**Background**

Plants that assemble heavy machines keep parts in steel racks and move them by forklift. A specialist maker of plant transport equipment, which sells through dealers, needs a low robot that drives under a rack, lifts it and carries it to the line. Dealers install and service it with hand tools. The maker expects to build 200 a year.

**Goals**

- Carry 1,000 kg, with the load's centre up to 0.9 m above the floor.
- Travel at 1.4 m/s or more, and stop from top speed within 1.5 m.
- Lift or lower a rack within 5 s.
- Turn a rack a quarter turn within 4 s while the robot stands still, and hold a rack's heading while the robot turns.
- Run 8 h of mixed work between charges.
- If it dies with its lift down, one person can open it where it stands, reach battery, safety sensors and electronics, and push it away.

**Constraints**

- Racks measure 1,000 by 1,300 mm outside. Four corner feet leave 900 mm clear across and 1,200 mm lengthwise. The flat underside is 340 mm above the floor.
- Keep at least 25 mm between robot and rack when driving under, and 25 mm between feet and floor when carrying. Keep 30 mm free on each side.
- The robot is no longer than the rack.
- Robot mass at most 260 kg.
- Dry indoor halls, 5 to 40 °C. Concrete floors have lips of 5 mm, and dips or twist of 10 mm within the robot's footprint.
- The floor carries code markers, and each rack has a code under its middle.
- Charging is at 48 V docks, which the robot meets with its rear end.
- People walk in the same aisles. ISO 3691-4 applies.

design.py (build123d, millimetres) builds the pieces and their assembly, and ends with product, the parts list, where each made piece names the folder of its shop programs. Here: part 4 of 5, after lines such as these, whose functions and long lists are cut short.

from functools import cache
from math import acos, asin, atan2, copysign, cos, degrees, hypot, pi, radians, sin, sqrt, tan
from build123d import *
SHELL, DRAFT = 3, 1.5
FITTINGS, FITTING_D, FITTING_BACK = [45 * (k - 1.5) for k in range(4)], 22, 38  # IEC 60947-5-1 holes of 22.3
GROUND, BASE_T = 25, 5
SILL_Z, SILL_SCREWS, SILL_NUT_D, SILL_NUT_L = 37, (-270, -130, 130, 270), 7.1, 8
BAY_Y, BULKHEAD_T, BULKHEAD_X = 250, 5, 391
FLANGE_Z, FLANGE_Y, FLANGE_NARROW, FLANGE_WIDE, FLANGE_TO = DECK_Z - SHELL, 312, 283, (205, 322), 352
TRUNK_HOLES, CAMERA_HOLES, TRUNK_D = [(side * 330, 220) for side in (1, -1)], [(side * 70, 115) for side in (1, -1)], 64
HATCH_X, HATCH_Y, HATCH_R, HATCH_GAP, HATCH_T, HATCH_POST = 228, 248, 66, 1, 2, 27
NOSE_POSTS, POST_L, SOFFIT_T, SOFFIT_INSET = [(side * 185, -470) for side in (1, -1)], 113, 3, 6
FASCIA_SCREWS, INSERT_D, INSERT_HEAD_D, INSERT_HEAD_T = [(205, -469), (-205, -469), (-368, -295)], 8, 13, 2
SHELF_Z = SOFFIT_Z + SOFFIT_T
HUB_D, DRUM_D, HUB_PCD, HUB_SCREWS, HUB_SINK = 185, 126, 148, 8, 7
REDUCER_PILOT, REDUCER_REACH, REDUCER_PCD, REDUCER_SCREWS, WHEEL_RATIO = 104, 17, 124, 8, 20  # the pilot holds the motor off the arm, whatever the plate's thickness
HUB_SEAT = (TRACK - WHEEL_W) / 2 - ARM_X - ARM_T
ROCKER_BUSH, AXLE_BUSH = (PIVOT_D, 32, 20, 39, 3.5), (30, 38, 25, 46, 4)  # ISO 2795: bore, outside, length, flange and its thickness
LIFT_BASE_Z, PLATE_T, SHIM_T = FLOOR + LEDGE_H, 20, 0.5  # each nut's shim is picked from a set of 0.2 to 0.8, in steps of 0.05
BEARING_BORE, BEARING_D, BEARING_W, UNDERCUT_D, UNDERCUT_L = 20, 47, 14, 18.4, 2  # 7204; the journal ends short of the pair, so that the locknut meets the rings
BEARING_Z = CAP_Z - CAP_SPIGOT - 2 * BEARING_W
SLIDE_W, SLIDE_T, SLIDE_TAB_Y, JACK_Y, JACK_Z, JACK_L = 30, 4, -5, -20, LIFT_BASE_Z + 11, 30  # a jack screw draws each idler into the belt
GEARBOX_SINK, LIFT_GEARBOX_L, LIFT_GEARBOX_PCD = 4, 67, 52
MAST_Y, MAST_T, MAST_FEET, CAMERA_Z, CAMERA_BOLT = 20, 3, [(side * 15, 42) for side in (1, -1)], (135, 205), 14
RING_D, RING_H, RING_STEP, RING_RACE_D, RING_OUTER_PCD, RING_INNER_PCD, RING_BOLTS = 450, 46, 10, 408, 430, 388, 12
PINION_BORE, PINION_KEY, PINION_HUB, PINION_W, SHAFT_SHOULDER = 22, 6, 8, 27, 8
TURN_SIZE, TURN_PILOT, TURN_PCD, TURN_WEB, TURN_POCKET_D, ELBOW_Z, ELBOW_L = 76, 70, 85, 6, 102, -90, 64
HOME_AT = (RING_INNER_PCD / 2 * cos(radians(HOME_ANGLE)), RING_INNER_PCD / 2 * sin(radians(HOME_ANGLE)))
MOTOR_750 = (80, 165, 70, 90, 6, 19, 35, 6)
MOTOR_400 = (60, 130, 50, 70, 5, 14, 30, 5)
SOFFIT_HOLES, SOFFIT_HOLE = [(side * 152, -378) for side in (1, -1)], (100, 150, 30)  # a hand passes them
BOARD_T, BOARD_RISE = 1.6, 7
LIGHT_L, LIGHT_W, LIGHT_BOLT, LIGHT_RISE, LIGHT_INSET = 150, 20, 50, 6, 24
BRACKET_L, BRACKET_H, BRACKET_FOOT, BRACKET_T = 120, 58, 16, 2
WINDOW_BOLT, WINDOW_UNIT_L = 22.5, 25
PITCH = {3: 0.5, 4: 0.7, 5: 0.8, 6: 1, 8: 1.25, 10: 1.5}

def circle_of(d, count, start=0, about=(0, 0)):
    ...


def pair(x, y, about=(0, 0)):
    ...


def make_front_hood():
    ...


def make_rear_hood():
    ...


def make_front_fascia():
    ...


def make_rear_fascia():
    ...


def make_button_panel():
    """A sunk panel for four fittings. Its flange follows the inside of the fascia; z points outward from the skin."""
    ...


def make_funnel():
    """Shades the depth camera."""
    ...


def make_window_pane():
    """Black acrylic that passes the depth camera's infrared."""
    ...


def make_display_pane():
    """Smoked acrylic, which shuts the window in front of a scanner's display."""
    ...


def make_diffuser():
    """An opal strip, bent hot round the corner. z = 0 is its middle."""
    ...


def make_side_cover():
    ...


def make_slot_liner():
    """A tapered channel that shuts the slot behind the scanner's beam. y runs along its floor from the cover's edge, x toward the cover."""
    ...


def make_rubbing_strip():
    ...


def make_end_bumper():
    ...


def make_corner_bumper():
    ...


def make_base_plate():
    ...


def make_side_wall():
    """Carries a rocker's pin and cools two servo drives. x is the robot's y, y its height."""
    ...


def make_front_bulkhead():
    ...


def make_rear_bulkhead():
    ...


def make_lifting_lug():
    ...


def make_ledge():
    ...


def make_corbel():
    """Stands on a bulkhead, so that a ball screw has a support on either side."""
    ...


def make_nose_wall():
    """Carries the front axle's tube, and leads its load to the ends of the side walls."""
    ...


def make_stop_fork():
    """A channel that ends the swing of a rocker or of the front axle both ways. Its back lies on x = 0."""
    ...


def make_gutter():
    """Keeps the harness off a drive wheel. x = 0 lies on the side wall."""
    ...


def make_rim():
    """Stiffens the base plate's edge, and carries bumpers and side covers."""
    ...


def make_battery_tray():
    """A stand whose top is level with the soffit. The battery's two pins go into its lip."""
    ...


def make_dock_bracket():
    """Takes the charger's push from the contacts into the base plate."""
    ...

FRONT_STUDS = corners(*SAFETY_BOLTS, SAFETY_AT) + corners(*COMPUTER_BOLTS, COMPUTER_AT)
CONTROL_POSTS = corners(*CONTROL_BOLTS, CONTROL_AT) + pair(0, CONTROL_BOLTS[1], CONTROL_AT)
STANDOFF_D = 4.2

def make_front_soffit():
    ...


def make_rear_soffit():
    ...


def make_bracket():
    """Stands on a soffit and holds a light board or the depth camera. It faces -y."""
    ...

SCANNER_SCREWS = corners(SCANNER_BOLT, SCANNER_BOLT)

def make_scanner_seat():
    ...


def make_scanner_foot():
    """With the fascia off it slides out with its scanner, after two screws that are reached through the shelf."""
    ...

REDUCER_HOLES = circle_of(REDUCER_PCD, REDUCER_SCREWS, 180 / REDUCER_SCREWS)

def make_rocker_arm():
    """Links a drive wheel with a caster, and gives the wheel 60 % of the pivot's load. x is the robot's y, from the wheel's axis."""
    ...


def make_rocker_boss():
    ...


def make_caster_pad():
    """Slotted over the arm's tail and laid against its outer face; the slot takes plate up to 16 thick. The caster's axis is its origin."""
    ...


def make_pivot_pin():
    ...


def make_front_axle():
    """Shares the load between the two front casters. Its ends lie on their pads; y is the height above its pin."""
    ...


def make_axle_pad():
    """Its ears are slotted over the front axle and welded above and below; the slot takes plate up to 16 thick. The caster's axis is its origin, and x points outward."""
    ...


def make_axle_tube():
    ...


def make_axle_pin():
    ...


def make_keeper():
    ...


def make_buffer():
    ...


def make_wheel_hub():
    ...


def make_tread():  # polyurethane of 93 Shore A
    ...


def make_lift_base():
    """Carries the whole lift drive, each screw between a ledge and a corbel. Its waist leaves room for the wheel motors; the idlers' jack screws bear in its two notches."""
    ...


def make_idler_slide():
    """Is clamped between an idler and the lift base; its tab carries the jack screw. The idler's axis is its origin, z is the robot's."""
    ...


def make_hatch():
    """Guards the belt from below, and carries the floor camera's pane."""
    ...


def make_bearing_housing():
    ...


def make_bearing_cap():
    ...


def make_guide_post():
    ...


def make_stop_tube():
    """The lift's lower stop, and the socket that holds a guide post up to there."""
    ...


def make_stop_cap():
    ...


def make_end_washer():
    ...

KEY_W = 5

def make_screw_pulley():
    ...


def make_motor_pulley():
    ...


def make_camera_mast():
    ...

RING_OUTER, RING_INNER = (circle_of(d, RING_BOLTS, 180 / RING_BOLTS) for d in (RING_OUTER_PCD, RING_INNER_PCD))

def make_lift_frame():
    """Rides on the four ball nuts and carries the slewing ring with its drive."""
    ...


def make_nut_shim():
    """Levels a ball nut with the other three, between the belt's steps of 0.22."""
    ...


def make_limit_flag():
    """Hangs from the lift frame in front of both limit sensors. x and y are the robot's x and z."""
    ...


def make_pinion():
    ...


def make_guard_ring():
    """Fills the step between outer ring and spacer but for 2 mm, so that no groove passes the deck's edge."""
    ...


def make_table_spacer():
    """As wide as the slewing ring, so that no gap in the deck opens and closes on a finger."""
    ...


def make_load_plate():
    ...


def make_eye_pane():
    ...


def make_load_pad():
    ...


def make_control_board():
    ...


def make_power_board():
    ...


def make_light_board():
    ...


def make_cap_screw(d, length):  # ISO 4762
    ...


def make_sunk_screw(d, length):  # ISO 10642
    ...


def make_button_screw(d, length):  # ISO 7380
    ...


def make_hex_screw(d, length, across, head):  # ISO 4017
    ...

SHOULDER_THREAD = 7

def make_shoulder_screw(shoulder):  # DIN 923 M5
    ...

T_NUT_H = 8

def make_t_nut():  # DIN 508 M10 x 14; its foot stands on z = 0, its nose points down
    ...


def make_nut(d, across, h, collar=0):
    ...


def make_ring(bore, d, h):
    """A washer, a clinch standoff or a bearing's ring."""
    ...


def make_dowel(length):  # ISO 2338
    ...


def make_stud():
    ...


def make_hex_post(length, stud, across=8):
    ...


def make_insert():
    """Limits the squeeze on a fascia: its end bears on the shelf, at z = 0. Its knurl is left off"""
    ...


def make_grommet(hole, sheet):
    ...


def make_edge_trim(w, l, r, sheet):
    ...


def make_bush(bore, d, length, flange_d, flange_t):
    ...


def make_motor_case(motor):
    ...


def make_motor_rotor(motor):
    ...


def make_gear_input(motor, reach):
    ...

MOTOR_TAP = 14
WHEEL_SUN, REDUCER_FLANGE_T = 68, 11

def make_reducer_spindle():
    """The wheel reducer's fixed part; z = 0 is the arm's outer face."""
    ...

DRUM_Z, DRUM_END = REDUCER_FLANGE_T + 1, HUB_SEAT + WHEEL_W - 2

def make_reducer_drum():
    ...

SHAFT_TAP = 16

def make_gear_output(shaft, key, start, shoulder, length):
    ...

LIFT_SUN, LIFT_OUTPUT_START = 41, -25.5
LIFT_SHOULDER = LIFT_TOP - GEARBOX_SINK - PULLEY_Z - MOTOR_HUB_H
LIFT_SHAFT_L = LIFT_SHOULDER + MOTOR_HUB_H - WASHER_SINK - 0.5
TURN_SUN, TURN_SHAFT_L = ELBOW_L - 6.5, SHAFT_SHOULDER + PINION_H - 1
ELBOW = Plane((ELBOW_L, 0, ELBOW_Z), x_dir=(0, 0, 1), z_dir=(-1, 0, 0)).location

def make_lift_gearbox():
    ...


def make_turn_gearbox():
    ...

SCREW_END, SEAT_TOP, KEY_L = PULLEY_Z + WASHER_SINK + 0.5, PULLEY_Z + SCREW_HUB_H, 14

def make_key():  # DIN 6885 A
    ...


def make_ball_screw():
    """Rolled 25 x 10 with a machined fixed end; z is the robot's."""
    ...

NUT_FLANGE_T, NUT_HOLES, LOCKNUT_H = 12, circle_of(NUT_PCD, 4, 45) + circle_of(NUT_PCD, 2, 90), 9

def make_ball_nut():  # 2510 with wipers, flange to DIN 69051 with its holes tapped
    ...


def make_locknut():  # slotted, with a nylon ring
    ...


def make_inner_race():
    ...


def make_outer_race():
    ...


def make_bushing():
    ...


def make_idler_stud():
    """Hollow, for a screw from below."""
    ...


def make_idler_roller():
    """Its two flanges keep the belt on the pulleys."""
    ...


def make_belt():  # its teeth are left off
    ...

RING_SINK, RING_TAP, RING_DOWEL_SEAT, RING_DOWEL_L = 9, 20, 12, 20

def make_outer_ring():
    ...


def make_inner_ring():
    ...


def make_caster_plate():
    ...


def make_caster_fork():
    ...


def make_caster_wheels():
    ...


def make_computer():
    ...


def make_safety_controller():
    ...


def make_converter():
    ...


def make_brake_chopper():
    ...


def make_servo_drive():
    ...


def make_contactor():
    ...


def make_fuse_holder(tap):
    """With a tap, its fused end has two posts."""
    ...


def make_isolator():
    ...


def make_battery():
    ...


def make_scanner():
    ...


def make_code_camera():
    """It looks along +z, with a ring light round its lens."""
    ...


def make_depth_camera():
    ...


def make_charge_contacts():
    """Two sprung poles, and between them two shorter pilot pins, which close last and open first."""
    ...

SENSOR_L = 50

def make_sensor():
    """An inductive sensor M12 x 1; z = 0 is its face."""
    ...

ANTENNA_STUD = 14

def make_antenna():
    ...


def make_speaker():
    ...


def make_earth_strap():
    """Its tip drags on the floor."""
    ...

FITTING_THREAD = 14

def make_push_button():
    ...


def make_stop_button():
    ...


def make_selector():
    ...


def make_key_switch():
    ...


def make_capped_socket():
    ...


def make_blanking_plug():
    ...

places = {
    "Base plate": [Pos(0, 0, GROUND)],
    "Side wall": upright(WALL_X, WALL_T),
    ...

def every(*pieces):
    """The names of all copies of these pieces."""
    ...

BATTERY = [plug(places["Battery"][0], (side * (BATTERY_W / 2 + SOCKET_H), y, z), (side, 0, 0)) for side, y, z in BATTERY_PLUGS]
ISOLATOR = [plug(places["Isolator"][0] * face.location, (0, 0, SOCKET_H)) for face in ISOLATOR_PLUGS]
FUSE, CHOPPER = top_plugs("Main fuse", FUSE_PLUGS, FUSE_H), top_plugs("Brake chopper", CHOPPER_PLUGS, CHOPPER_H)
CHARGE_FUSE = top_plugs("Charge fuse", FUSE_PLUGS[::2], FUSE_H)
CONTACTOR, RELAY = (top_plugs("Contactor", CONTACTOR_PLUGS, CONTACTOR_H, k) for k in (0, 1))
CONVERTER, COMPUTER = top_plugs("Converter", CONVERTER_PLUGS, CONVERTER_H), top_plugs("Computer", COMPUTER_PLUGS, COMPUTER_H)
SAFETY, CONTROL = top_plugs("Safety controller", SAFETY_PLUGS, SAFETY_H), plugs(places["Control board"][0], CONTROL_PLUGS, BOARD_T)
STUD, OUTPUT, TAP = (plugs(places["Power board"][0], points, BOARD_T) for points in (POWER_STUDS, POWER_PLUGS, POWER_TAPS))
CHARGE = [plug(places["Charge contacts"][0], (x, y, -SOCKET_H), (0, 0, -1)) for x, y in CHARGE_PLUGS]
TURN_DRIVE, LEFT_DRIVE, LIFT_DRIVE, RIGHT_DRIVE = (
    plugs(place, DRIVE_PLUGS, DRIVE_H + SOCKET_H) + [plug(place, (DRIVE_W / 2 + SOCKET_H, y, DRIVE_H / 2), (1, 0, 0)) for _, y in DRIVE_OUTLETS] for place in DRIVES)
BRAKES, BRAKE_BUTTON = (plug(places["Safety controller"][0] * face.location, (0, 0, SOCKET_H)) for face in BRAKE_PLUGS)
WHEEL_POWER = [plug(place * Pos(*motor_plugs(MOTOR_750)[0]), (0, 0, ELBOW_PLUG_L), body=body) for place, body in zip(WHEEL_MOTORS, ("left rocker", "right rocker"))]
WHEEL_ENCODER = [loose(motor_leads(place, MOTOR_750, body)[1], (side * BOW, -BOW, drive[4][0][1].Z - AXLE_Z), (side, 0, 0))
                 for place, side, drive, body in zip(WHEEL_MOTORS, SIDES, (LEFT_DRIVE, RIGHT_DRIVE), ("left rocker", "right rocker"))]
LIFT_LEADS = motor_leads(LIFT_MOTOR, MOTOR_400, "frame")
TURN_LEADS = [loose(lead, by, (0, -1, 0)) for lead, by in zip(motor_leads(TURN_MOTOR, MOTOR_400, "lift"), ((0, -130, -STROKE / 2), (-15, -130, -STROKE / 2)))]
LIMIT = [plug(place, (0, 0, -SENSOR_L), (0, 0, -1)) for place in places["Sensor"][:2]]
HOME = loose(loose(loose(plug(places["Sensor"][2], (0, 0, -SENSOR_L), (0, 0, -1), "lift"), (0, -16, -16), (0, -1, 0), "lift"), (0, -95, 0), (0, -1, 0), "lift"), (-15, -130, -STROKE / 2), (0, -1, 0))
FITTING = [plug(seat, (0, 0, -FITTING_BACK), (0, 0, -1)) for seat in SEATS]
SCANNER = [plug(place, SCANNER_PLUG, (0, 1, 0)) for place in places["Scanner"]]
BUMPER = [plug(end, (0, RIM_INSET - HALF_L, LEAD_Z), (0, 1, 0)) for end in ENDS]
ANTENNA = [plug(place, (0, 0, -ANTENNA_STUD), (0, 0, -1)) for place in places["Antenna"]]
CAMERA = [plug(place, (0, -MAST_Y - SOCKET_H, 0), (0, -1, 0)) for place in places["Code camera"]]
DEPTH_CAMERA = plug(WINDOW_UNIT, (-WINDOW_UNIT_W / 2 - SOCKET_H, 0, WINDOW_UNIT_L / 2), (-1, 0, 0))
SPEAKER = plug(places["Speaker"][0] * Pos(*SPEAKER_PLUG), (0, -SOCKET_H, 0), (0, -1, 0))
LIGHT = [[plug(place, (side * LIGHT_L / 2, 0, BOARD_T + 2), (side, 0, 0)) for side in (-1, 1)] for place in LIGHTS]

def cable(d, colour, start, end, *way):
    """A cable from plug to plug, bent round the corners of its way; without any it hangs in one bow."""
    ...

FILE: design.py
def harness():
    return [
        # Battery, 16 mm2; charging, 6 mm2
        cable(8, "red", BATTERY[0], ISOLATOR[0], (187, 425, 250), (204, 490, 250)),
        cable(8, "red", ISOLATOR[1], FUSE[2], (245, 427, 250), (245, 405, 196)),
        cable(8, "red", FUSE[1], CONTACTOR[0], (245, 420, 188), (207, 407, 245), (290, 420, 246)),
        cable(8, "red", CONTACTOR[1], STUD[0], (320, 420, 256), (319, 353, 215), (318, 369, 183)),
        cable(8, "black", BATTERY[1], STUD[1], (173, 370, 250), (263, 369, 200)),
        cable(5, "red", FUSE[0], STUD[2], (245, 435, 200), (180, 435, 200), (180, 370, 200), (225, 370, 200)),
        cable(5, "red", CHARGE_FUSE[0], ISOLATOR[2], (205, 435, 187), (210, 470, 220)),
        cable(5, "red", CHARGE[0], RELAY[0], (-24, 525, 76), (-15, 405, 113)),
        cable(4, "grey", CHARGE[2], RELAY[2], (0, 526, 76), (0, 420, 108)),
        cable(5, "red", RELAY[1], CHARGE_FUSE[1], (15, 405, 115), (165, 405, 115), (165, 405, 215), (205, 405, 215)),
        cable(5, "black", CHARGE[1], STUD[3], (25, 470, 75), (165, 470, 75), (165, 370, 75), (165, 370, 210), (245, 370, 210)),
        # Supply and bus of the drives
        cable(8, "black", OUTPUT[4], TURN_DRIVE[2], (323, 279, 222), (323, -60, 222), (335, -100, 222), (335, -153, 222)),
        cable(8, "black", OUTPUT[3], LEFT_DRIVE[2], (298, 279, 220), (280, 350, 220), (347, 350, 220), (347, -153, 220), (347, -153, 127)),
        cable(8, "black", OUTPUT[0], LIFT_DRIVE[2], (223, 279, 220), (-335, 279, 220), (-335, -80, 220), (-335, -153, 178)),
        cable(8, "black", OUTPUT[1], RIGHT_DRIVE[2], (248, 279, 230), (-345, 279, 230), (-345, -153, 230), (-345, -153, 83)),
        cable(8, "black", OUTPUT[2], CHOPPER[0], (275, 280, 210), (275, 440, 210), (165, 440, 210), (165, 440, 115), (165, 370, 115), (55, 370, 115)),
        cable(5, "purple", CONTROL[0], RIGHT_DRIVE[0], (-75, -320, 230), (-75, -265, 230), (-335, -265, 230), (-335, -225, 230), (-335, -225, 85)),
        cable(5, "purple", CONTROL[1], LIFT_DRIVE[0], (-55, -320, 220), (-55, -265, 220), (-325, -265, 220), (-325, -225, 220), (-325, -225, 180)),
        cable(5, "purple", CONTROL[7], LEFT_DRIVE[0], (75, -320, 200), (75, -265, 200), (325, -265, 200), (325, -225, 200), (325, -225, 125)),
        cable(5, "purple", CONTROL[6], TURN_DRIVE[0], (55, -320, 220), (325, -320, 220), (325, -225, 220)),
        # Motors with their brakes, and encoders. The wheel motors have a shielded flexing cable of 4 x 2.5 + 2 x 0.75 mm2
        cable(12, "orange", WHEEL_POWER[0], LEFT_DRIVE[3]),
        cable(5, "green", WHEEL_ENCODER[0], LEFT_DRIVE[4], (279, -93, 90)),
        cable(12, "orange", WHEEL_POWER[1], RIGHT_DRIVE[3]),
        cable(5, "green", WHEEL_ENCODER[1], RIGHT_DRIVE[4], (-279, -93, 120)),
        cable(7, "orange", LIFT_LEADS[0], LIFT_DRIVE[3], (-125, -130, 215), (-125, -75, 215), (-125, -75, 125), (-280, -75, 125), (-280, -75, 185)),
        cable(5, "green", LIFT_LEADS[1], LIFT_DRIVE[4], (-115, -110, 250), (-115, -110, 175), (-115, -60, 175), (-280, -60, 175), (-280, -60, 215)),
        cable(7, "orange", TURN_LEADS[0], TURN_DRIVE[4], (65, -95, 135), (65, -95, 80), (145, -95, 80), (145, -95, 185), (280, -95, 185)),
        cable(5, "green", TURN_LEADS[1], TURN_DRIVE[3], (85, -85, 160), (280, -85, 160), (280, -85, 215)),
        # 24 V and control
        cable(5, "black", TAP[0], CONVERTER[0], (205, 345, 240), (205, 275, 240), (-220, 275, 240), (-220, 345, 240)),
        cable(5, "black", CONVERTER[1], CONTROL[2], (-320, 345, 240), (-320, -270, 240), (-35, -270, 240), (-35, -320, 240)),
        cable(4, "grey", CONVERTER[2], CONTROL[3], (-290, 345, 240), (-330, 345, 240), (-330, -270, 240), (-330, -270, 185), (-10, -270, 185), (-10, -320, 185)),
        cable(4, "grey", TAP[1], CONTROL[4], (205, 310, 230), (330, 310, 230), (330, -320, 230), (10, -320, 230)),
        cable(4, "grey", HOME, CONTROL[5], (45, -180, 185), (5, -180, 185), (5, -255, 185), (35, -255, 185), (35, -320, 185)),
        cable(5, "black", CONTROL[9], COMPUTER[2], (-55, -400, 250), (-55, -440, 250), (-240, -440, 250), (-240, -390, 250)),
        cable(4, "grey", FITTING[5], CONTROL[12], (150, -495, 75), (150, -495, 105), (150, -440, 105), (150, -440, 215), (150, -400, 215), (10, -400, 215)),
        cable(4, "grey", FITTING[6], CONTROL[13], (195, -490, 75), (120, -490, 75), (120, -490, 105), (120, -445, 105), (120, -445, 205), (120, -400, 205), (35, -400, 205)),
        cable(4, "grey", FITTING[7], CONTROL[14], (240, -485, 75), (115, -485, 75), (115, -440, 75), (115, -440, 200), (115, -400, 200), (55, -400, 200)),
        # Safety circuit
        cable(4, "yellow", LIMIT[1], SAFETY[0], (150, -305, 215), (150, -305, 250), (150, -335, 250), (245, -335, 250)),
        cable(4, "yellow", LIMIT[0], SAFETY[1], (150, -310, 185), (150, -310, 215), (150, -360, 215), (245, -360, 215)),
        cable(5, "yellow", CONTROL[15], SAFETY[2], (75, -400, 200), (75, -335, 200), (75, -335, 240), (245, -335, 240), (245, -385, 240)),
        cable(5, "yellow", CONTROL[10], BRAKES, (-35, -400, 175), (-35, -335, 175), (135, -335, 175), (135, -375, 175)),
        cable(4, "yellow", FITTING[2], BRAKE_BUTTON, (-145, -450, 75), (-145, -450, 120), (155, -450, 120), (155, -415, 120), (155, -415, 175)),
        cable(5, "green", LEFT_DRIVE[1], SAFETY[12], (345, -190, 125), (345, -190, 225), (345, -335, 225), (305, -335, 225)),
        cable(5, "green", RIGHT_DRIVE[1], SAFETY[6], (-345, -190, 85), (-345, -190, 205), (-345, -265, 205), (-345, -265, 250), (275, -265, 250), (275, -335, 250)),
        cable(5, "yellow", SCANNER[1], SAFETY[7], (-355, 410, 70), (-355, 370, 40), (-355, 305, 40), (-155, 305, 40), (-155, 265, 40), (-155, 265, 240), (325, 265, 240), (325, -360, 240), (275, -360, 240)),
        cable(5, "yellow", SCANNER[0], SAFETY[17], (355, -350, 70), (355, -350, 110), (195, -350, 110), (195, -350, 245), (195, -455, 245), (305, -455, 245)),
        cable(4, "yellow", CONTACTOR[2], SAFETY[13], (305, 435, 230), (340, 435, 230), (340, -325, 230), (340, -325, 260), (305, -325, 260), (305, -325, 225), (305, -360, 225)),
        cable(4, "yellow", CONTACTOR[3], SAFETY[14], (305, 405, 240), (340, 405, 240), (340, -320, 240), (340, -320, 270), (340, -385, 270), (340, -385, 225), (305, -385, 225)),
        cable(4, "yellow", RELAY[3], SAFETY[8], (0, 390, 140), (0, 270, 140), (0, 270, 235), (330, 270, 235), (330, -385, 235), (275, -385, 235)),
        cable(4, "yellow", FITTING[11], SAFETY[15], (105, 475, 75), (105, 475, 135), (105, 270, 135), (105, 270, 230), (320, 270, 230), (320, -220, 230), (320, -220, 190), (350, -220, 190), (350, -220, 220), (350, -405, 220), (305, -405, 220)),
        cable(4, "yellow", FITTING[10], SAFETY[16], (150, 475, 75), (150, 475, 135), (110, 475, 135), (110, 265, 135), (110, 265, 230), (315, 265, 230), (315, -215, 230), (315, -215, 185), (345, -215, 185), (345, -215, 215), (345, -430, 215), (305, -430, 215)),
        cable(3, "yellow", BUMPER[1], SAFETY[9], (0, 550, 40), (175, 550, 40), (175, 450, 40), (175, 450, 230), (345, 450, 230), (345, -405, 230), (275, -405, 230)),
        cable(4, "yellow", FITTING[4], SAFETY[5], (100, -425, 75), (145, -425, 75), (145, -425, 215), (145, -455, 215), (245, -455, 215)),
        cable(4, "yellow", FITTING[3], SAFETY[4], (-100, -430, 75), (-100, -430, 135), (150, -430, 135), (150, -430, 215), (245, -430, 215)),
        cable(4, "yellow", FITTING[1], SAFETY[11], (-195, -475, 75), (-195, -475, 135), (-195, -425, 135), (140, -425, 135), (140, -425, 220), (140, -455, 220), (275, -455, 220)),
        cable(3, "yellow", BUMPER[0], SAFETY[10], (0, -460, 40), (135, -460, 40), (135, -460, 135), (135, -430, 135), (135, -430, 225), (275, -430, 225)),
        # Computer
        cable(5, "blue", SAFETY[3], COMPUTER[3], (245, -405, 235), (245, -480, 235), (-240, -480, 235), (-240, -425, 235)),
        cable(5, "blue", CAMERA[0], COMPUTER[0], (0, -85, 135), (-60, -85, 135), (-60, -330, 135), (-165, -330, 135), (-165, -330, 230), (-240, -315, 230)),
        cable(5, "blue", CAMERA[1], COMPUTER[1], (0, -70, 205), (0, -70, 135), (-70, -70, 135), (-70, -315, 135), (-150, -315, 135), (-150, -315, 245), (-240, -350, 245)),
        cable(4, "blue", DEPTH_CAMERA, COMPUTER[4], (-175, -510, 185), (-175, -460, 185), (-175, -460, 225), (-240, -460, 225)),
        cable(4, "blue", FITTING[0], COMPUTER[8], (-240, -485, 75), (-240, -485, 105), (-175, -485, 105), (-175, -445, 105), (-175, -445, 230), (-175, -395, 230), (-320, -395, 230), (-320, -425, 230)),
        cable(4, "grey", BATTERY[2], COMPUTER[5], (-290, 320, 250), (-290, 320, 210), (-335, 320, 210), (-335, 320, 240), (-335, -275, 240), (-365, -275, 240), (-365, -315, 240), (-320, -315, 240)),
        cable(3, "black", ANTENNA[0], COMPUTER[6], (60, -440, 110), (-180, -440, 124), (-180, -440, 240), (-320, -440, 240), (-320, -350, 240)),
        cable(3, "black", ANTENNA[1], COMPUTER[7], (-60, -440, 120), (-60, -415, 120), (-195, -415, 120), (-195, -415, 225), (-320, -415, 225), (-320, -390, 225)),
        cable(3, "black", SPEAKER, COMPUTER[9], (-360, -425, 60), (-360, -425, 100), (-315, -425, 100), (-315, -425, 125), (-195, -425, 125), (-195, -425, 230), (-195, -460, 230), (-320, -460, 230)),
        # Lights, four boards in a row at each end; the last one's second plug stays free
        cable(3, "white", CONTROL[8], LIGHT[3][0], (-75, -400, 190), (-105, -400, 190), (-105, -265, 190), (-385, -265, 190)),
        cable(3, "white", LIGHT[3][1], LIGHT[2][0], (-386, -478, 192), (-339, -527, 192)),
        cable(3, "white", LIGHT[2][1], LIGHT[0][0], (-170, -555, 190), (-170, -525, 190), (-170, -525, 150), (170, -525, 150), (170, -525, 190), (170, -555, 190)),
        cable(3, "white", LIGHT[0][1], LIGHT[1][0], (339, -527, 192), (386, -478, 192)),
        cable(3, "white", CONTROL[11], LIGHT[7][0], (-10, -400, 230), (-10, -265, 230), (325, -265, 230), (325, 285, 230), (325, 285, 190), (385, 285, 190)),
        cable(3, "white", LIGHT[7][1], LIGHT[6][0], (386, 478, 192), (339, 527, 192)),
        cable(3, "white", LIGHT[6][1], LIGHT[4][0], (170, 555, 190), (170, 445, 190), (170, 445, 105), (170, 400, 105), (-170, 400, 105), (-170, 400, 190), (-170, 555, 190)),
        cable(3, "white", LIGHT[4][1], LIGHT[5][0], (-339, 527, 192), (-386, 478, 192)),
    ]


if __name__ == "__main__":
    assembly = Compound(children=[
        *[at * make_base_plate() for at in places["Base plate"]],  # Base plate
        *[at * make_side_wall() for at in places["Side wall"]],  # Side wall
        *[at * make_front_bulkhead() for at in places["Front bulkhead"]],  # Front bulkhead
        *[at * make_rear_bulkhead() for at in places["Rear bulkhead"]],  # Rear bulkhead
        *[at * make_ledge() for at in places["Ledge"]],  # Ledge
        *[at * make_corbel() for at in places["Corbel"]],  # Corbel
        *[at * make_lifting_lug() for at in places["Lifting lug"]],  # Lifting lug
        *[at * make_nose_wall() for at in places["Nose wall"]],  # Nose wall
        *[at * make_axle_tube() for at in places["Axle tube"]],  # Axle tube
        *[at * make_scanner_seat() for at in places["Scanner seat"]],  # Scanner seat
        *[at * make_rim() for at in places["Rim"]],  # Rim
        *[at * make_battery_tray() for at in places["Battery tray"]],  # Battery tray
        *[at * make_dock_bracket() for at in places["Dock bracket"]],  # Dock bracket
        *[at * make_grommet(TRUNK_D, BULKHEAD_T) for at in places["Wall grommet"]],  # Wall grommet
        *[at * make_earth_strap() for at in places["Earth strap"]],  # Earth strap
        *[at * make_button_screw(5, 8) for at in places["Earth screw"]],  # Earth screw
        *[at * make_pivot_pin() for at in places["Pivot pin"]],  # Pivot pin
        *[at * make_cap_screw(8, 12) for at in places["Pivot screw"]],  # Pivot screw
        *[at * make_bush(*AXLE_BUSH) for at in places["Axle bush"]],  # Axle bush
        *[at * make_axle_pin() for at in places["Axle pin"]],  # Axle pin
        *[at * make_front_axle() for at in places["Front axle"]],  # Front axle
        *[at * make_axle_pad() for at in places["Axle pad"]],  # Axle pad
        *[at * make_cap_screw(8, 25) for at in places["Axle screw"]],  # Axle screw
        *[at * make_keeper() for at in places["Keeper"]],  # Keeper
        *[at * make_cap_screw(10, 20) for at in places["Keeper screw"]],  # Keeper screw
        *[at * make_stop_fork() for at in places["Stop fork"]],  # Stop fork
        *[at * make_buffer() for at in places["Buffer"]],  # Buffer
        *[at * make_gutter() for at in places["Gutter"]],  # Gutter
        *[at * make_cap_screw(4, 10) for at in places["Gutter screw"]],  # Gutter screw
        *[at * make_rocker_arm() for at in places["Rocker arm"]],  # Rocker arm
        *[at * make_rocker_boss() for at in places["Rocker boss"]],  # Rocker boss
        *[at * make_bush(*ROCKER_BUSH) for at in places["Rocker bush"]],  # Rocker bush
        *[at * make_caster_pad() for at in places["Caster pad"]],  # Caster pad
        *[at * make_reducer_spindle() for at in places["Reducer spindle"]],  # Reducer spindle
        *[at * make_reducer_drum() for at in places["Reducer drum"]],  # Reducer drum
        *[at * make_gear_input(MOTOR_750, WHEEL_SUN) for at in places["Reducer sun"]],  # Reducer sun
        *[at * make_cap_screw(8, 25) for at in places["Reducer screw"]],  # Reducer screw
        *[at * make_motor_case(MOTOR_750) for at in places["Wheel motor"]],  # Wheel motor
        *[at * make_motor_rotor(MOTOR_750) for at in places["Wheel rotor"]],  # Wheel rotor
        *[at * make_cap_screw(6, 20) for at in places["Wheel motor screw"]],  # Wheel motor screw
        *[at * make_wheel_hub() for at in places["Wheel hub"]],  # Wheel hub
        *[at * make_tread() for at in places["Tread"]],  # Tread
        *[at * make_cap_screw(6, 50) for at in places["Hub screw"]],  # Hub screw
        *[at * make_caster_plate() for at in places["Caster plate"]],  # Caster plate
        *[at * make_caster_fork() for at in places["Caster fork"]],  # Caster fork
        *[at * make_caster_wheels() for at in places["Caster wheels"]],  # Caster wheels
        *[at * make_cap_screw(10, 16) for at in places["Front caster screw"]],  # Front caster screw
        *[at * make_cap_screw(10, 20) for at in places["Rear caster screw"]],  # Rear caster screw
        *[at * make_lift_base() for at in places["Lift base"]],  # Lift base
        *[at * make_dowel(30) for at in places["Base dowel"]],  # Base dowel
        *[at * make_cap_screw(8, 35) for at in places["Base screw"]],  # Base screw
        *[at * make_cap_screw(8, 25) for at in places["Corbel screw"]],  # Corbel screw
        *[at * make_bearing_housing() for at in places["Bearing housing"]],  # Bearing housing
        *[at * make_bearing_cap() for at in places["Bearing cap"]],  # Bearing cap
        *[at * make_cap_screw(6, 50) for at in places["Housing screw"]],  # Housing screw
        *[at * make_inner_race() for at in places["Inner race"]],  # Inner race
        *[at * make_outer_race() for at in places["Outer race"]],  # Outer race
        *[at * make_locknut() for at in places["Locknut"]],  # Locknut
        *[at * make_ball_screw() for at in places["Ball screw"]],  # Ball screw
        *[at * make_ball_nut() for at in places["Ball nut"]],  # Ball nut
        *[at * make_nut_shim() for at in places["Nut shim"]],  # Nut shim
        *[at * make_cap_screw(6, 25) for at in places["Nut screw"]],  # Nut screw
        *[at * make_key() for at in places["Key"]],  # Key
        *[at * make_screw_pulley() for at in places["Screw pulley"]],  # Screw pulley
        *[at * make_motor_pulley() for at in places["Motor pulley"]],  # Motor pulley
        *[at * make_end_washer() for at in places["End washer"]],  # End washer
        *[at * make_sunk_screw(6, 16) for at in places["End screw"]],  # End screw
        *[at * make_idler_stud() for at in places["Idler stud"]],  # Idler stud
        *[at * make_idler_roller() for at in places["Idler roller"]],  # Idler roller
        *[at * make_idler_slide() for at in places["Idler slide"]],  # Idler slide
        *[at * make_cap_screw(10, 45) for at in places["Idler screw"]],  # Idler screw
        *[at * make_t_nut() for at in places["Idler nut"]],  # Idler nut
        *[at * make_hex_screw(6, JACK_L, 10, 4) for at in places["Jack screw"]],  # Jack screw
        *[at * make_nut(6, 10, 5.2) for at in places["Jack nut"]],  # Jack nut
        *[at * make_belt() for at in places["Belt"]],  # Belt
        *[at * make_lift_gearbox() for at in places["Lift gearbox"]],  # Lift gearbox
        *[at * make_gear_output(MOTOR_400[5], KEY_W, LIFT_OUTPUT_START, LIFT_SHOULDER, LIFT_SHAFT_L) for at in places["Lift shaft"]],  # Lift shaft
        *[at * make_gear_input(MOTOR_400, LIFT_SUN) for at in places["Lift sun"]],  # Lift sun
        *[at * make_sunk_screw(5, 25) for at in places["Lift gearbox screw"]],  # Lift gearbox screw
        *[at * make_motor_case(MOTOR_400) for at in places["Servo motor"]],  # Servo motor
        *[at * make_motor_rotor(MOTOR_400) for at in places["Servo rotor"]],  # Servo rotor
        *[at * make_cap_screw(5, 20) for at in places["Servo screw"]],  # Servo screw
        *[at * make_guide_post() for at in places["Guide post"]],  # Guide post
        *[at * make_sunk_screw(8, 25) for at in places["Post screw"]],  # Post screw
        *[at * make_stop_tube() for at in places["Stop tube"]],  # Stop tube
        *[at * make_cap_screw(6, 25) for at in places["Tube screw"]],  # Tube screw
        *[at * make_stop_cap() for at in places["Stop cap"]],  # Stop cap
        *[at * make_sunk_screw(8, 20) for at in places["Cap screw"]],  # Cap screw
        *[at * make_hex_post(HATCH_POST, 10) for at in places["Hatch post"]],  # Hatch post
        *[at * make_hatch() for at in places["Hatch"]],  # Hatch
        *[at * make_button_screw(5, 8) for at in places["Hatch screw"]],  # Hatch screw
        *[at * make_camera_mast() for at in places["Camera mast"]],  # Camera mast
        *[at * make_cap_screw(5, 16) for at in places["Mast screw"]],  # Mast screw
        *[at * make_code_camera() for at in places["Code camera"]],  # Code camera
        *[at * make_cap_screw(3, 8) for at in places["Camera screw"]],  # Camera screw
        *[at * make_lift_frame() for at in places["Lift frame"]],  # Lift frame
        *[at * make_bushing() for at in places["Bushing"]],  # Bushing
        *[at * make_cap_screw(5, 12) for at in places["Bushing screw"]],  # Bushing screw
        *[at * make_limit_flag() for at in places["Limit flag"]],  # Limit flag
        *[at * make_button_screw(4, 8) for at in places["Flag screw"]],  # Flag screw
        *[at * make_sensor() for at in places["Sensor"]],  # Sensor
        *[at * make_nut(12, 18, 6) for at in places["Sensor nut"]],  # Sensor nut
        *[at * make_outer_ring() for at in places["Outer ring"]],  # Outer ring
        *[at * make_inner_ring() for at in places["Inner ring"]],  # Inner ring
        *[at * make_dowel(RING_DOWEL_L) for at in places["Ring dowel"]],  # Ring dowel
        *[at * make_cap_screw(8, 50) for at in places["Ring screw"]],  # Ring screw
        *[at * make_turn_gearbox() for at in places["Turn gearbox"]],  # Turn gearbox
        *[at * make_gear_output(PINION_BORE, PINION_KEY, ELBOW_Z - 10, SHAFT_SHOULDER, TURN_SHAFT_L) for at in places["Turn shaft"]],  # Turn shaft
        *[at * make_gear_input(MOTOR_400, TURN_SUN) for at in places["Turn sun"]],  # Turn sun
        *[at * make_cap_screw(6, 16) for at in places["Turn gearbox screw"]],  # Turn gearbox screw
        *[at * make_pinion() for at in places["Pinion"]],  # Pinion
        *[at * make_table_spacer() for at in places["Table spacer"]],  # Table spacer
        *[at * make_guard_ring() for at in places["Guard ring"]],  # Guard ring
        *[at * make_sunk_screw(4, 16) for at in places["Guard screw"]],  # Guard screw
        *[at * make_dowel(40) for at in places["Table dowel"]],  # Table dowel

        *[at * make_load_plate() for at in places["Load plate"]],  # Load plate
        *[at * make_cap_screw(8, 40) for at in places["Table screw"]],  # Table screw
        *[at * make_eye_pane() for at in places["Eye pane"]],  # Eye pane
        *[at * make_load_pad() for at in places["Load pad"]],  # Load pad
        *[at * make_battery() for at in places["Battery"]],  # Battery
        *[at * make_cap_screw(5, 16) for at in places["Battery screw"]],  # Battery screw
        *[at * make_servo_drive() for at in places["Servo drive"]],  # Servo drive
        *[at * make_cap_screw(4, 10) for at in places["Drive screw"]],  # Drive screw
        *[at * make_brake_chopper() for at in places["Brake chopper"]],  # Brake chopper
        *[at * make_computer() for at in places["Computer"]],  # Computer
        *[at * make_speaker() for at in places["Speaker"]],  # Speaker
        *[at * make_cap_screw(4, 8) for at in places["Foot screw"]],  # Foot screw
        *[at * make_scanner_foot() for at in places["Scanner foot"]],  # Scanner foot
        *[at * make_scanner() for at in places["Scanner"]],  # Scanner
        *[at * make_sunk_screw(4, 12) for at in places["Scanner screw"]],  # Scanner screw
        *[at * make_cap_screw(5, 16) for at in places["Scanner foot screw"]],  # Scanner foot screw
        *[at * make_hex_post(POST_L, BASE_T) for at in places["Lower post"]],  # Lower post
        *[at * make_hex_post(FLANGE_Z - SHELF_Z, 14, 10) for at in places["Upper post"]],  # Upper post
        *[at * make_front_soffit() for at in places["Front soffit"]],  # Front soffit
        *[at * make_rear_soffit() for at in places["Rear soffit"]],  # Rear soffit
        *[at * make_button_screw(5, 8) for at in places["Soffit screw"]],  # Soffit screw
        *[at * make_edge_trim(*SOFFIT_HOLE, SOFFIT_T) for at in places["Soffit grommet"]],  # Soffit grommet
        *[at * make_bracket() for at in places["Bracket"]],  # Bracket
        *[at * make_ring(3, STANDOFF_D, BRACKET_T + LIGHT_RISE) for at in places["Light standoff"]],  # Light standoff
        *[at * make_light_board() for at in places["Light board"]],  # Light board
        *[at * make_button_screw(3, 6) for at in places["Light screw"]],  # Light screw
        *[at * make_depth_camera() for at in places["Depth camera"]],  # Depth camera
        *[at * make_charge_contacts() for at in places["Charge contacts"]],  # Charge contacts
        *[at * make_cap_screw(6, 20) for at in places["Contact screw"]],  # Contact screw
        *[at * make_cap_screw(3, 8) for at in places["Window screw"]],  # Window screw
        *[at * make_ring(3, STANDOFF_D, SOFFIT_T + BOARD_RISE) for at in places["Board standoff"]],  # Board standoff
        *[at * make_control_board() for at in places["Control board"]],  # Control board
        *[at * make_power_board() for at in places["Power board"]],  # Power board
        *[at * make_button_screw(3, 6) for at in places["Board screw"]],  # Board screw
        *[at * make_stud() for at in places["Stud"]],  # Stud
        *[at * make_nut(4, 7, 3.2, 1.8) for at in places["Stud nut"]],  # Stud nut
        *[at * make_safety_controller() for at in places["Safety controller"]],  # Safety controller
        *[at * make_converter() for at in places["Converter"]],  # Converter
        *[at * make_contactor() for at in places["Contactor"]],  # Contactor
        *[at * make_fuse_holder(tap=True) for at in places["Main fuse"]],  # Main fuse
        *[at * make_fuse_holder(tap=False) for at in places["Charge fuse"]],  # Charge fuse
        *[at * make_isolator() for at in places["Isolator"]],  # Isolator
        *[at * make_antenna() for at in places["Antenna"]],  # Antenna
        *[at * make_nut(12, 18, 6) for at in places["Antenna nut"]],  # Antenna nut
        *[at * make_front_fascia() for at in places["Front fascia"]],  # Front fascia
        *[at * make_rear_fascia() for at in places["Rear fascia"]],  # Rear fascia
        *[at * make_insert() for at in places["Fascia insert"]],  # Fascia insert
        *[at * make_button_screw(5, 8) for at in places["Fascia screw"]],  # Fascia screw
        *[at * make_button_panel() for at in places["Button panel"]],  # Button panel
        *[at * make_display_pane() for at in places["Display pane"]],  # Display pane
        *[at * make_capped_socket() for at in places["Service socket"]],  # Service socket
        *[at * make_push_button() for at in places["Reset button"]],  # Reset button
        *[at * make_push_button() for at in places["Brake button"]],  # Brake button
        *[at * make_selector() for at in places["Mode selector"]],  # Mode selector
        *[at * make_stop_button() for at in places["Stop button"]],  # Stop button
        *[at * make_push_button() for at in places["Start button"]],  # Start button
        *[at * make_key_switch() for at in places["Key switch"]],  # Key switch
        *[at * make_blanking_plug() for at in places["Blanking plug"]],  # Blanking plug
        *[at * make_nut(FITTING_D, 26, 5) for at in places["Panel nut"]],  # Panel nut
        *[at * make_end_bumper() for at in places["End bumper"]],  # End bumper
        *[at * make_corner_bumper() for at in places["Corner bumper"]],  # Corner bumper
        *[at * make_front_hood() for at in places["Front hood"]],  # Front hood
        *[at * make_rear_hood() for at in places["Rear hood"]],  # Rear hood
        *[at * make_diffuser() for at in places["Diffuser"]],  # Diffuser
        *[at * make_funnel() for at in places["Funnel"]],  # Funnel
        *[at * make_window_pane() for at in places["Window pane"]],  # Window pane
        *[at * make_shoulder_screw(SHELL) for at in places["Hood pin"]],  # Hood pin
        *[at * make_shoulder_screw(SHELL) for at in places["Hood screw"]],  # Hood screw
        *[at * make_side_cover() for at in places["Side cover"]],  # Side cover
        *[at * make_slot_liner() for at in places["Slot liner"]],  # Slot liner
        *[at * make_shoulder_screw(2) for at in places["Cover pin"]],  # Cover pin
        *[at * make_button_screw(10, 16) for at in places["Cover screw"]],  # Cover screw
        *[at * make_ring(5, SILL_NUT_D, SILL_NUT_L) for at in places["Sill nut"]],  # Sill nut
        *[at * make_button_screw(5, 8) for at in places["Sill screw"]],  # Sill screw
        *[at * make_rubbing_strip() for at in places["Rubbing strip"]],  # Rubbing strip
    ])

    RED, FRAME, BLACK = "#c8261f", "dark grey paint", "black plastic"

    def made(name, material, finish, **words):
        return {name: {"folder": name.lower().replace(" ", "_"), "material": material, "finish": finish, **words}}

    def bought(name, what, finish=None, grams=None, threads=(), **words):
        given = {"finish": finish, "grams": grams, "threads": list(threads), **words}
        return {name: {"bought": what, **{word: value for word, value in given.items() if value}}}

    def thread(d, points, z0, z1, male=False, pitch=None):
        return [{"male": male, "d": d, "pitch": pitch or PITCH[d], "from": [x, y, z0], "to": [x, y, z1]} for x, y in points]

    def moved(place, threads):
        return [{**t, **{end: list((place * Pos(*t[end])).position) for end in ("from", "to")}} for t in threads]

    CENTRE = [(0, 0)]
    motor_taps = lambda motor: thread(motor[4], circle_of(motor[3], 4, 45), 0, MOTOR_TAP)
    PANEL_THREAD = thread(FITTING_D, CENTRE, 0, -FITTING_THREAD, True, 1)
    REDUCER, WHEEL_MOTOR = "planetary wheel reducer 20:1, 8 kN radial, sealed", "servo motor 48 V 750 W 3000 rpm with 24 V brake of 3 N m and absolute sin/cos safety encoder"
    SERVO = "servo motor 48 V 400 W 3000 rpm with 24 V brake of 2 N m and absolute encoder"
    LIFT_GEAR, TURN_GEAR = "planetary gearbox size 60, 10:1", "right-angle planetary gearbox size 75, 50:1, 140 N m, tapered roller output for 6 kN radial"
    CASTER, BALL_SCREW = "twin-wheel swivel castor 75 x 32, polyurethane on steel, 600 kg", "ball screw 25 x 10 with machined end and flanged nut, flange tapped M6"
    BEARING, IDLER, SLEWING = "angular contact bearing 7204, sealed, matched for a lightly preloaded pair back to back", "belt idler 100 mm with two flanges, on ball bearings and a hollow axle", "slewing ring 450 mm, four-point, sealed, 120 inner teeth of module 3"
    STEEL, DARK = "steel", "blackened steel"

    pieces = {
        **made("Base plate", "structural steel S355", FRAME), **made("Side wall", "structural steel S355", FRAME),
        **made("Front bulkhead", "mild steel S235", FRAME), **made("Rear bulkhead", "mild steel S235", FRAME),
        **made("Ledge", "mild steel S235", FRAME), **made("Corbel", "mild steel S235", FRAME), **made("Scanner seat", "mild steel S235", FRAME),
        **made("Nose wall", "structural steel S355", FRAME), **made("Axle tube", "structural steel S355", FRAME),
        **made("Rim", "mild steel S235", FRAME), **made("Battery tray", "steel DC01", FRAME),
        **made("Lifting lug", "mild steel S235", FRAME), **made("Dock bracket", "mild steel S235", FRAME),
        **made("Nut shim", "stainless steel 304", STEEL),
        **made("Pivot pin", "alloy steel 42CrMo4", DARK), **made("Keeper", "mild steel S235", "zinc steel"),
        **made("Stop fork", "structural steel S355", FRAME), **made("Gutter", "aluminium 5052-H32", "aluminium"), **made("Hatch", "aluminium 5052-H32", FRAME),
        **made("Display pane", "acrylic", "#18233a plastic"), **made("Buffer", "rubber NBR", "black rubber"),
        **made("Rocker arm", "structural steel S355", "black paint"), **made("Rocker boss", "structural steel S355", "black paint"),
        **made("Caster pad", "structural steel S355", "black paint"), **made("Axle pin", "alloy steel 42CrMo4", DARK),
        **made("Front axle", "structural steel S355", "black paint"), **made("Axle pad", "structural steel S355", "black paint"),
        **made("Wheel hub", "aluminium 6061-T6", "aluminium"), **made("Tread", "TPU", "#d8541c rubber"),
        **made("Lift base", "aluminium 6061-T6", "aluminium"),
        **made("Lift frame", "aluminium 6061-T6", "aluminium", threads=thread(12, [HOME_AT], 0, PLATE_T, pitch=1)),
        **made("Bearing housing", "aluminium 6061-T6", "aluminium"), **made("Bearing cap", "aluminium 6061-T6", "aluminium"),
        **made("Screw pulley", "aluminium 7075-T6", "aluminium"), **made("Motor pulley", "aluminium 7075-T6", "aluminium"),
        **made("End washer", "free-cutting steel 11SMnPb30", "zinc steel"), **made("Stop cap", "free-cutting steel 11SMnPb30", "zinc steel"),
        **made("Guide post", "hardened shaft steel", STEEL), **made("Stop tube", "aluminium 6061-T6", "aluminium"),
        **made("Camera mast", "aluminium 5052-H32", "black paint"), **made("Pinion", "case-hardening steel 16MnCr5", STEEL),
        **made("Table spacer", "aluminium 6061-T6", "black paint"), **made("Load plate", "aluminium 6061-T6", "#3a3b3d paint"),
        **made("Eye pane", "acrylic", "clear"), **made("Load pad", "rubber NBR", "black rubber"),
        **made("Idler slide", "mild steel S235", "zinc steel"), **made("Limit flag", "steel DC01", "zinc steel"),
        **made("Guard ring", "acetal (POM)", BLACK), **made("Slot liner", "steel DC01", f"{RED} paint"),
        **made("Scanner foot", "aluminium 6061-T6", "aluminium"), **made("Bracket", "aluminium 5052-H32", f"{RED} paint"),
        **made("Front soffit", "aluminium 5052-H32", f"{RED} paint"), **made("Rear soffit", "aluminium 5052-H32", f"{RED} paint"),
        **made("Light board", "FR4", "white plastic"), **made("Control board", "FR4", "green plastic"), **made("Power board", "FR4", "green plastic"),
        **made("Front fascia", "ABS", f"{RED} plastic"), **made("Rear fascia", "ABS", f"{RED} plastic"),
        **made("Front hood", "ABS", f"{RED} plastic"), **made("Rear hood", "ABS", f"{RED} plastic"),
        **made("Button panel", "ABS", f"{RED} plastic"), **made("Funnel", "ABS", "#1c1c1c plastic"), **made("Window pane", "acrylic", "#101214 plastic"),
        **made("Diffuser", "acrylic", "#f4fffb plastic"), **made("Side cover", "steel DC01", f"{RED} paint"), **made("Rubbing strip", "rubber EPDM", "black rubber"),

        **bought("Reducer spindle", REDUCER, DARK, 2800, thread(8, REDUCER_HOLES, 0, REDUCER_FLANGE_T) + moved(Pos(0, 0, -REDUCER_REACH), motor_taps(MOTOR_750))),
        **bought("Reducer drum", REDUCER, DARK, 2700, thread(6, circle_of(HUB_PCD, HUB_SCREWS), HUB_SEAT, DRUM_Z)), **bought("Reducer sun", REDUCER, STEEL, 200),
        **bought("Wheel motor", WHEEL_MOTOR, "black paint", 2500), **bought("Wheel rotor", WHEEL_MOTOR, STEEL, 900),
        **bought("Servo motor", SERVO, "black paint", 1250), **bought("Servo rotor", SERVO, STEEL, 450),
        **bought("Lift gearbox", LIFT_GEAR, "aluminium", 650, thread(5, circle_of(LIFT_GEARBOX_PCD, 4, 45), 0, -10) + moved(Pos(0, 0, -LIFT_GEARBOX_L), motor_taps(MOTOR_400))),
        **bought("Lift shaft", LIFT_GEAR, STEEL, 170, thread(6, CENTRE, LIFT_SHAFT_L, LIFT_SHAFT_L - SHAFT_TAP)), **bought("Lift sun", LIFT_GEAR, STEEL, 90),
        **bought("Turn gearbox", TURN_GEAR, "aluminium", 2700, thread(6, circle_of(TURN_PCD, 4, 45), 0, -10) + moved(ELBOW, motor_taps(MOTOR_400))),
        **bought("Turn shaft", TURN_GEAR, STEEL, 430, thread(6, CENTRE, TURN_SHAFT_L, TURN_SHAFT_L - SHAFT_TAP)), **bought("Turn sun", TURN_GEAR, STEEL, 100),
        **bought("Caster plate", CASTER, "zinc steel", 550), **bought("Caster fork", CASTER, "zinc steel", 550), **bought("Caster wheels", CASTER, "#d8541c plastic", 950),
        **bought("Ball screw", BALL_SCREW, STEEL, 720, thread(BEARING_BORE, CENTRE, SEAT_TOP, BEARING_Z, True, 1) + thread(6, CENTRE, SCREW_END, SCREW_END + SHAFT_TAP)),
        **bought("Ball nut", BALL_SCREW, STEEL, 470, thread(6, NUT_HOLES, 0, -NUT_FLANGE_T)),
        **bought("Inner race", BEARING, STEEL, 50), **bought("Outer race", BEARING, STEEL, 60),
        **bought("Locknut", "bearing locknut M20 x 1, self-locking", DARK, 30, thread(BEARING_BORE, CENTRE, 0, -LOCKNUT_H, pitch=1)),
        **bought("Key", "parallel key DIN 6885 A 5 x 5 x 14", STEEL, 3), **bought("Bushing", "linear ball bushing LMF25UU", STEEL, 340),
        **bought("Idler stud", IDLER, STEEL, 110), **bought("Idler roller", IDLER, "aluminium", 260),
        **bought("Belt", "toothed belt HTD 2304-8M-15, polyurethane with flexible steel cords", "black rubber", 230, material="rubber"),
        **bought("Outer ring", SLEWING, DARK, 9100), **bought("Inner ring", SLEWING, STEEL, 10100, thread(8, RING_INNER, RING_H + RING_STEP, RING_H + RING_STEP - RING_TAP)),
        **bought("Rocker bush", "flanged sintered bronze bush 25 x 32 x 20", "bronze", 55, material="sintered bronze"),
        **bought("Axle bush", "flanged sintered bronze bush 30 x 38 x 25", "bronze", 90, material="sintered bronze"),
        **bought("Battery", "LiFePO4 battery 48 V 40 Ah with common-port BMS, thermistor and RS485", "#27507a paint", 18500),
        **bought("Servo drive", "servo drive 48 V 25 A, 60 A peak, CANopen, STO, quick stop, encoder output, and a brake loop that bypasses its electronics", "#50545a paint", 420),
        **bought("Brake chopper", "brake chopper 48 V, on at 59.5 V, with resistor 1.8 ohm, 2 kW for 2 s", "aluminium", 700),
        **bought("Computer", "fanless robot computer 24 V 25 W with IMU, Wi-Fi, Ethernet switch and CAN", "#50545a paint", 1300),
        **bought("Safety controller", "two-channel safety controller 24 V 7 W with speed monitor for two axes and two tested two-pole brake outputs of 2 A", "yellow plastic", 550),
        **bought("Converter", "DC/DC converter 48 V to 24 V 240 W, fused, with remote on/off", "aluminium", 650),
        **bought("Contactor", "DC contactor 48 V 100 A with mirror contact, 24 V coil with suppressor", BLACK, 200),
        **bought("Main fuse", "MIDI fuse 58 V 80 A in its holder", BLACK, 60), **bought("Charge fuse", "MIDI fuse 58 V 40 A in its holder", BLACK, 55),
        **bought("Isolator", "battery isolator switch 48 V 100 A in its case", BLACK, 320),
        **bought("Charge contacts", "charging contact block 58 V 30 A, two sprung poles and two pilot pins", "brass", 250),
        **bought("Scanner", "safety laser scanner 270 degrees 24 V 4 W", BLACK, 550, thread(4, SCANNER_SCREWS, 0, 12)),
        **bought("Depth camera", "infrared depth camera USB 5 V 3 W", BLACK, 80, thread(3, pair(WINDOW_BOLT, 0), 0, 7)),
        **bought("Code camera", "code reader camera 24 V 3 W with ring light", BLACK, 130, moved(Pos(0, MAST_Y, 0) * Rot(-90, 0, 0), thread(3, pair(CAMERA_BOLT, 0), 0, -7))),
        **bought("Sensor", "inductive sensor M12 x 1, 24 V, factor 1, 4 mm", "chrome", 25, thread(12, CENTRE, 0, 4 - SENSOR_L, True, 1)),
        **bought("Antenna", "Wi-Fi antenna 2.4 and 5 GHz with M12 stud", BLACK, 25, thread(12, CENTRE, 0, -ANTENNA_STUD, True, 1)),
        **bought("Speaker", "cased loudspeaker 8 ohm 5 W", BLACK, 120), **bought("Earth strap", "antistatic drag strap", "black rubber", 5, material="rubber"),
        **bought("End bumper", "safety edge 19 x 12, 750 long, self-adhesive", "black rubber", 150, material="rubber EPDM"),
        **bought("Corner bumper", "rubber corner profile 19 x 12, self-adhesive", "black rubber", 50, material="rubber EPDM"),
        **bought("Wall grommet", "rubber grommet for a 64 hole in 5 mm", "black rubber", 13, material="rubber"),
        **bought("Soffit grommet", "rubber edge grommet for an opening of 100 x 150 in 3 mm", "black rubber", 15, material="rubber"),
        **bought("Service socket", "capped service socket 22 mm", BLACK, 25, PANEL_THREAD), **bought("Reset button", "push button 22 mm 24 V, blue", "#1f4fa8 plastic", 25, PANEL_THREAD),
        **bought("Brake button", "push button 22 mm 24 V, white, one NO and one NC contact", "#c9c9c4 plastic", 25, PANEL_THREAD), **bought("Mode selector", "selector switch 22 mm 24 V", BLACK, 28, PANEL_THREAD),
        **bought("Stop button", "emergency stop button 22 mm 24 V, two NC contacts", "#e0362c plastic", 35, PANEL_THREAD),
        **bought("Start button", "lit push button 22 mm 24 V, green", "#8df5c0 plastic", 25, PANEL_THREAD), **bought("Key switch", "key switch 22 mm 24 V, two contacts", "#55585a paint", 40, PANEL_THREAD),
        **bought("Blanking plug", "blanking plug 22 mm", BLACK, 6, PANEL_THREAD), **bought("Panel nut", "panel nut M22 x 1", BLACK, 2, thread(FITTING_D, CENTRE, 0, 5, pitch=1)),
        **bought("Lower post", "hexagon spacer M5 x 113, male-female", "zinc steel", 46, thread(5, CENTRE, 0, -BASE_T, True) + thread(5, CENTRE, POST_L, POST_L - 12)),
        **bought("Upper post", "hexagon spacer M5 x 135, 10 across, male-female", "zinc steel", 90, thread(5, CENTRE, 0, -14, True) + thread(5, CENTRE, FLANGE_Z - SHELF_Z, FLANGE_Z - SHELF_Z - 12)),
        **bought("Hatch post", "hexagon spacer M5 x 27, male-female", "zinc steel", 12, thread(5, CENTRE, 0, -10, True) + thread(5, CENTRE, HATCH_POST, HATCH_POST - 12)),
        **bought("Idler nut", "T-slot nut DIN 508 M10 x 14", DARK, 40, thread(10, CENTRE, -T_NUT_H, T_NUT_H)),
        **bought("Hood pin", "shoulder screw DIN 923 M5 x 3", STEEL, 4, thread(5, CENTRE, 0, -SHOULDER_THREAD, True)),
        **bought("Hood screw", "shoulder screw DIN 923 M5 x 3", STEEL, 4, thread(5, CENTRE, 0, -SHOULDER_THREAD, True)),
        **bought("Fascia insert", "knurled brass insert M5, 8 x 3, with a head of 13 x 2", "brass", 3, thread(5, CENTRE, 0, -SHELL - INSERT_HEAD_T), material="brass"),
        **bought("Cover pin", "shoulder screw DIN 923 M5 x 2", STEEL, 4, thread(5, CENTRE, 0, -SHOULDER_THREAD, True)),
        **bought("Earth screw", "ISO7380 M5x8"), **bought("Pivot screw", "ISO4762 M8x12"), **bought("Keeper screw", "ISO4762 M10x20"),
        **bought("Gutter screw", "ISO4762 M4x10"), **bought("Reducer screw", "ISO4762 M8x25"), **bought("Wheel motor screw", "ISO4762 M6x20"),
        **bought("Hub screw", "ISO4762 M6x50"), **bought("Front caster screw", "ISO4762 M10x16"), **bought("Rear caster screw", "ISO4762 M10x20"),
        **bought("Base screw", "ISO4762 M8x35"), **bought("Housing screw", "ISO4762 M6x50"), **bought("Nut screw", "ISO4762 M6x25"),
        **bought("End screw", "ISO10642 M6x16"), **bought("Lift gearbox screw", "ISO10642 M5x25"), **bought("Servo screw", "ISO4762 M5x20"),
        **bought("Post screw", "ISO10642 M8x25"), **bought("Cap screw", "ISO10642 M8x20"), **bought("Mast screw", "ISO4762 M5x16"),
        **bought("Camera screw", "ISO4762 M3x8"), **bought("Bushing screw", "ISO4762 M5x12"), **bought("Ring screw", "ISO4762 M8x50"),
        **bought("Turn gearbox screw", "ISO4762 M6x16"), **bought("Table screw", "ISO4762 M8x40"), **bought("Battery screw", "ISO4762 M5x16"),
        **bought("Drive screw", "ISO4762 M4x10"), **bought("Foot screw", "ISO4762 M4x8"), **bought("Scanner screw", "ISO10642 M4x12"),
        **bought("Soffit screw", "ISO7380 M5x8"), **bought("Light screw", "ISO7380 M3x6"), **bought("Window screw", "ISO4762 M3x8"),
        **bought("Board screw", "ISO7380 M3x6"), **bought("Fascia screw", "ISO7380 M5x8"), **bought("Cover screw", "ISO7380 M10x16"),
        **bought("Sill screw", "ISO7380 M5x8"), **bought("Axle screw", "ISO4762 M8x25"), **bought("Corbel screw", "ISO4762 M8x25"), **bought("Idler screw", "ISO4762 M10x45"),
        **bought("Stud nut", "ISO10511 M4"), **bought("Sensor nut", "ISO4035 M12x1"), **bought("Antenna nut", "ISO4035 M12x1"),
        **bought("Base dowel", "ISO2338 6x30"), **bought("Ring dowel", "ISO2338 6x20"), **bought("Table dowel", "ISO2338 6x40"),
        **bought("Hatch screw", "ISO7380 M5x8"), **bought("Jack screw", "ISO4017 M6x30"), **bought("Jack nut", "ISO4032 M6"), **bought("Sill nut", "STANDOFF M5x8"),
        **bought("Tube screw", "ISO4762 M6x25"), **bought("Flag screw", "ISO7380 M4x8"), **bought("Guard screw", "ISO10642 M4x16"),
        **bought("Scanner foot screw", "ISO4762 M5x16"), **bought("Contact screw", "ISO4762 M6x20"),
        **bought("Stud", "STUD M4x14"), **bought("Light standoff", "STANDOFF M3x8"), **bought("Board standoff", "STANDOFF M3x10"),
    }

    def together(how, these, those):
        """Joins each of these to its own one of those."""
        return [[a, those[k * len(those) // len(these)], how] for k, a in enumerate(these)]

    BULKHEADS, SOFFITS, HOODS = every("Front bulkhead", "Rear bulkhead"), every("Front soffit", "Rear soffit"), every("Front hood", "Rear hood")
    joins = [
        # MAG fillet welds on frame, rockers and front axle, TIG stitches along the slot liners, spot welds under the brackets.
        *together("weld", every("Side wall", "Ledge", "Nose wall", "Scanner seat", "Rim", "Battery tray", "Dock bracket") + BULKHEADS, ["Base plate-1"]),
        *[[wall, bulkhead_name, "weld"] for wall in every("Side wall") for bulkhead_name in BULKHEADS],
        *together("weld", every("Ledge"), every("Side wall") * 2), *together("weld", every("Corbel"), BULKHEADS),
        *together("weld", every("Nose wall", "Axle tube"), BULKHEADS[:1]), ["Axle tube-1", "Nose wall-1", "weld"], *together("weld", every("Axle pad"), every("Front axle")),
        *together("weld", every("Stop fork"), every("Side wall") + 2 * every("Nose wall")), *together("weld", every("Lifting lug"), BULKHEADS), *together("weld", every("Slot liner"), every("Side cover")),
        *together("weld", every("Rocker boss"), every("Rocker arm")), *together("weld", every("Caster pad"), every("Rocker arm")),
        *together("weld", every("Bracket")[:5], SOFFITS[:1]), *together("weld", every("Bracket")[5:], SOFFITS[1:]),
        *together("press", every("Rocker bush"), every("Rocker boss")), *together("press", every("Axle bush"), every("Axle tube")),
        *together("press", every("Fascia insert"), every("Front fascia", "Rear fascia")),
        *together("press", every("Sill nut"), [f"Rim-{1 + (y > 0)}" for y in 2 * SILL_SCREWS]),
        *together("press", every("Base dowel"), ["Ledge-1", "Ledge-4"]), *together("press", every("Ring dowel"), ["Outer ring-1"]),
        *together("press", every("Table dowel"), ["Inner ring-1"]),
        *together("press", every("Light standoff"), every("Bracket")[1:]),
        *together("press", every("Stud")[:len(FRONT_STUDS)] + every("Board standoff")[:len(CONTROL_POSTS)], SOFFITS[:1]),
        *together("press", every("Stud")[len(FRONT_STUDS):] + every("Board standoff")[len(CONTROL_POSTS):], SOFFITS[1:]),
        *together("overmould", every("Tread"), every("Wheel hub")),
        *together("snap", every("Wall grommet"), BULKHEADS[:1] * 2 + BULKHEADS[1:]), *together("snap", every("Soffit grommet"), SOFFITS[:1]),
        *together("glue", every("Diffuser"), HOODS), ["Funnel-1", "Front hood-1", "glue"], ["Window pane-1", "Funnel-1", "glue"],
        *together("glue", every("Button panel"), ["Front fascia-1", "Front fascia-1", "Rear fascia-1"]),
        *together("glue", every("End bumper"), every("Rim")), *together("glue", every("Corner bumper"), every("Rim")),
        *together("glue", every("Rubbing strip"), every("Side cover")),
        *together("glue", every("Load pad"), ["Load plate-1"]), *together("glue", every("Eye pane"), every("Load plate", "Hatch")),
        *together("glue", every("Buffer"), every("Stop fork")), *together("glue", every("Display pane"), every("Front fascia", "Rear fascia")),
    ]

    ACROSS, PLUMB = [1, 0, 0], [0, 0, 1]
    HANDS, CORNERS = ("left", "right"), ("front left", "front right", "rear left", "rear right")
    bodies, joints, couples = {"frame": ["Base plate-1"]}, [], []

    def hinge(name, parent, copies, at, axis, **words):
        bodies[name] = copies
        joints.append({"name": name, "type": "hinge", "on": parent, "moves": name, "at": list(at), "axis": axis, **words})

    def couple(follows, drive, follower, driver, **words):
        couples.append({"follows": follows, "drive": drive, "between": [follower, driver], **words})
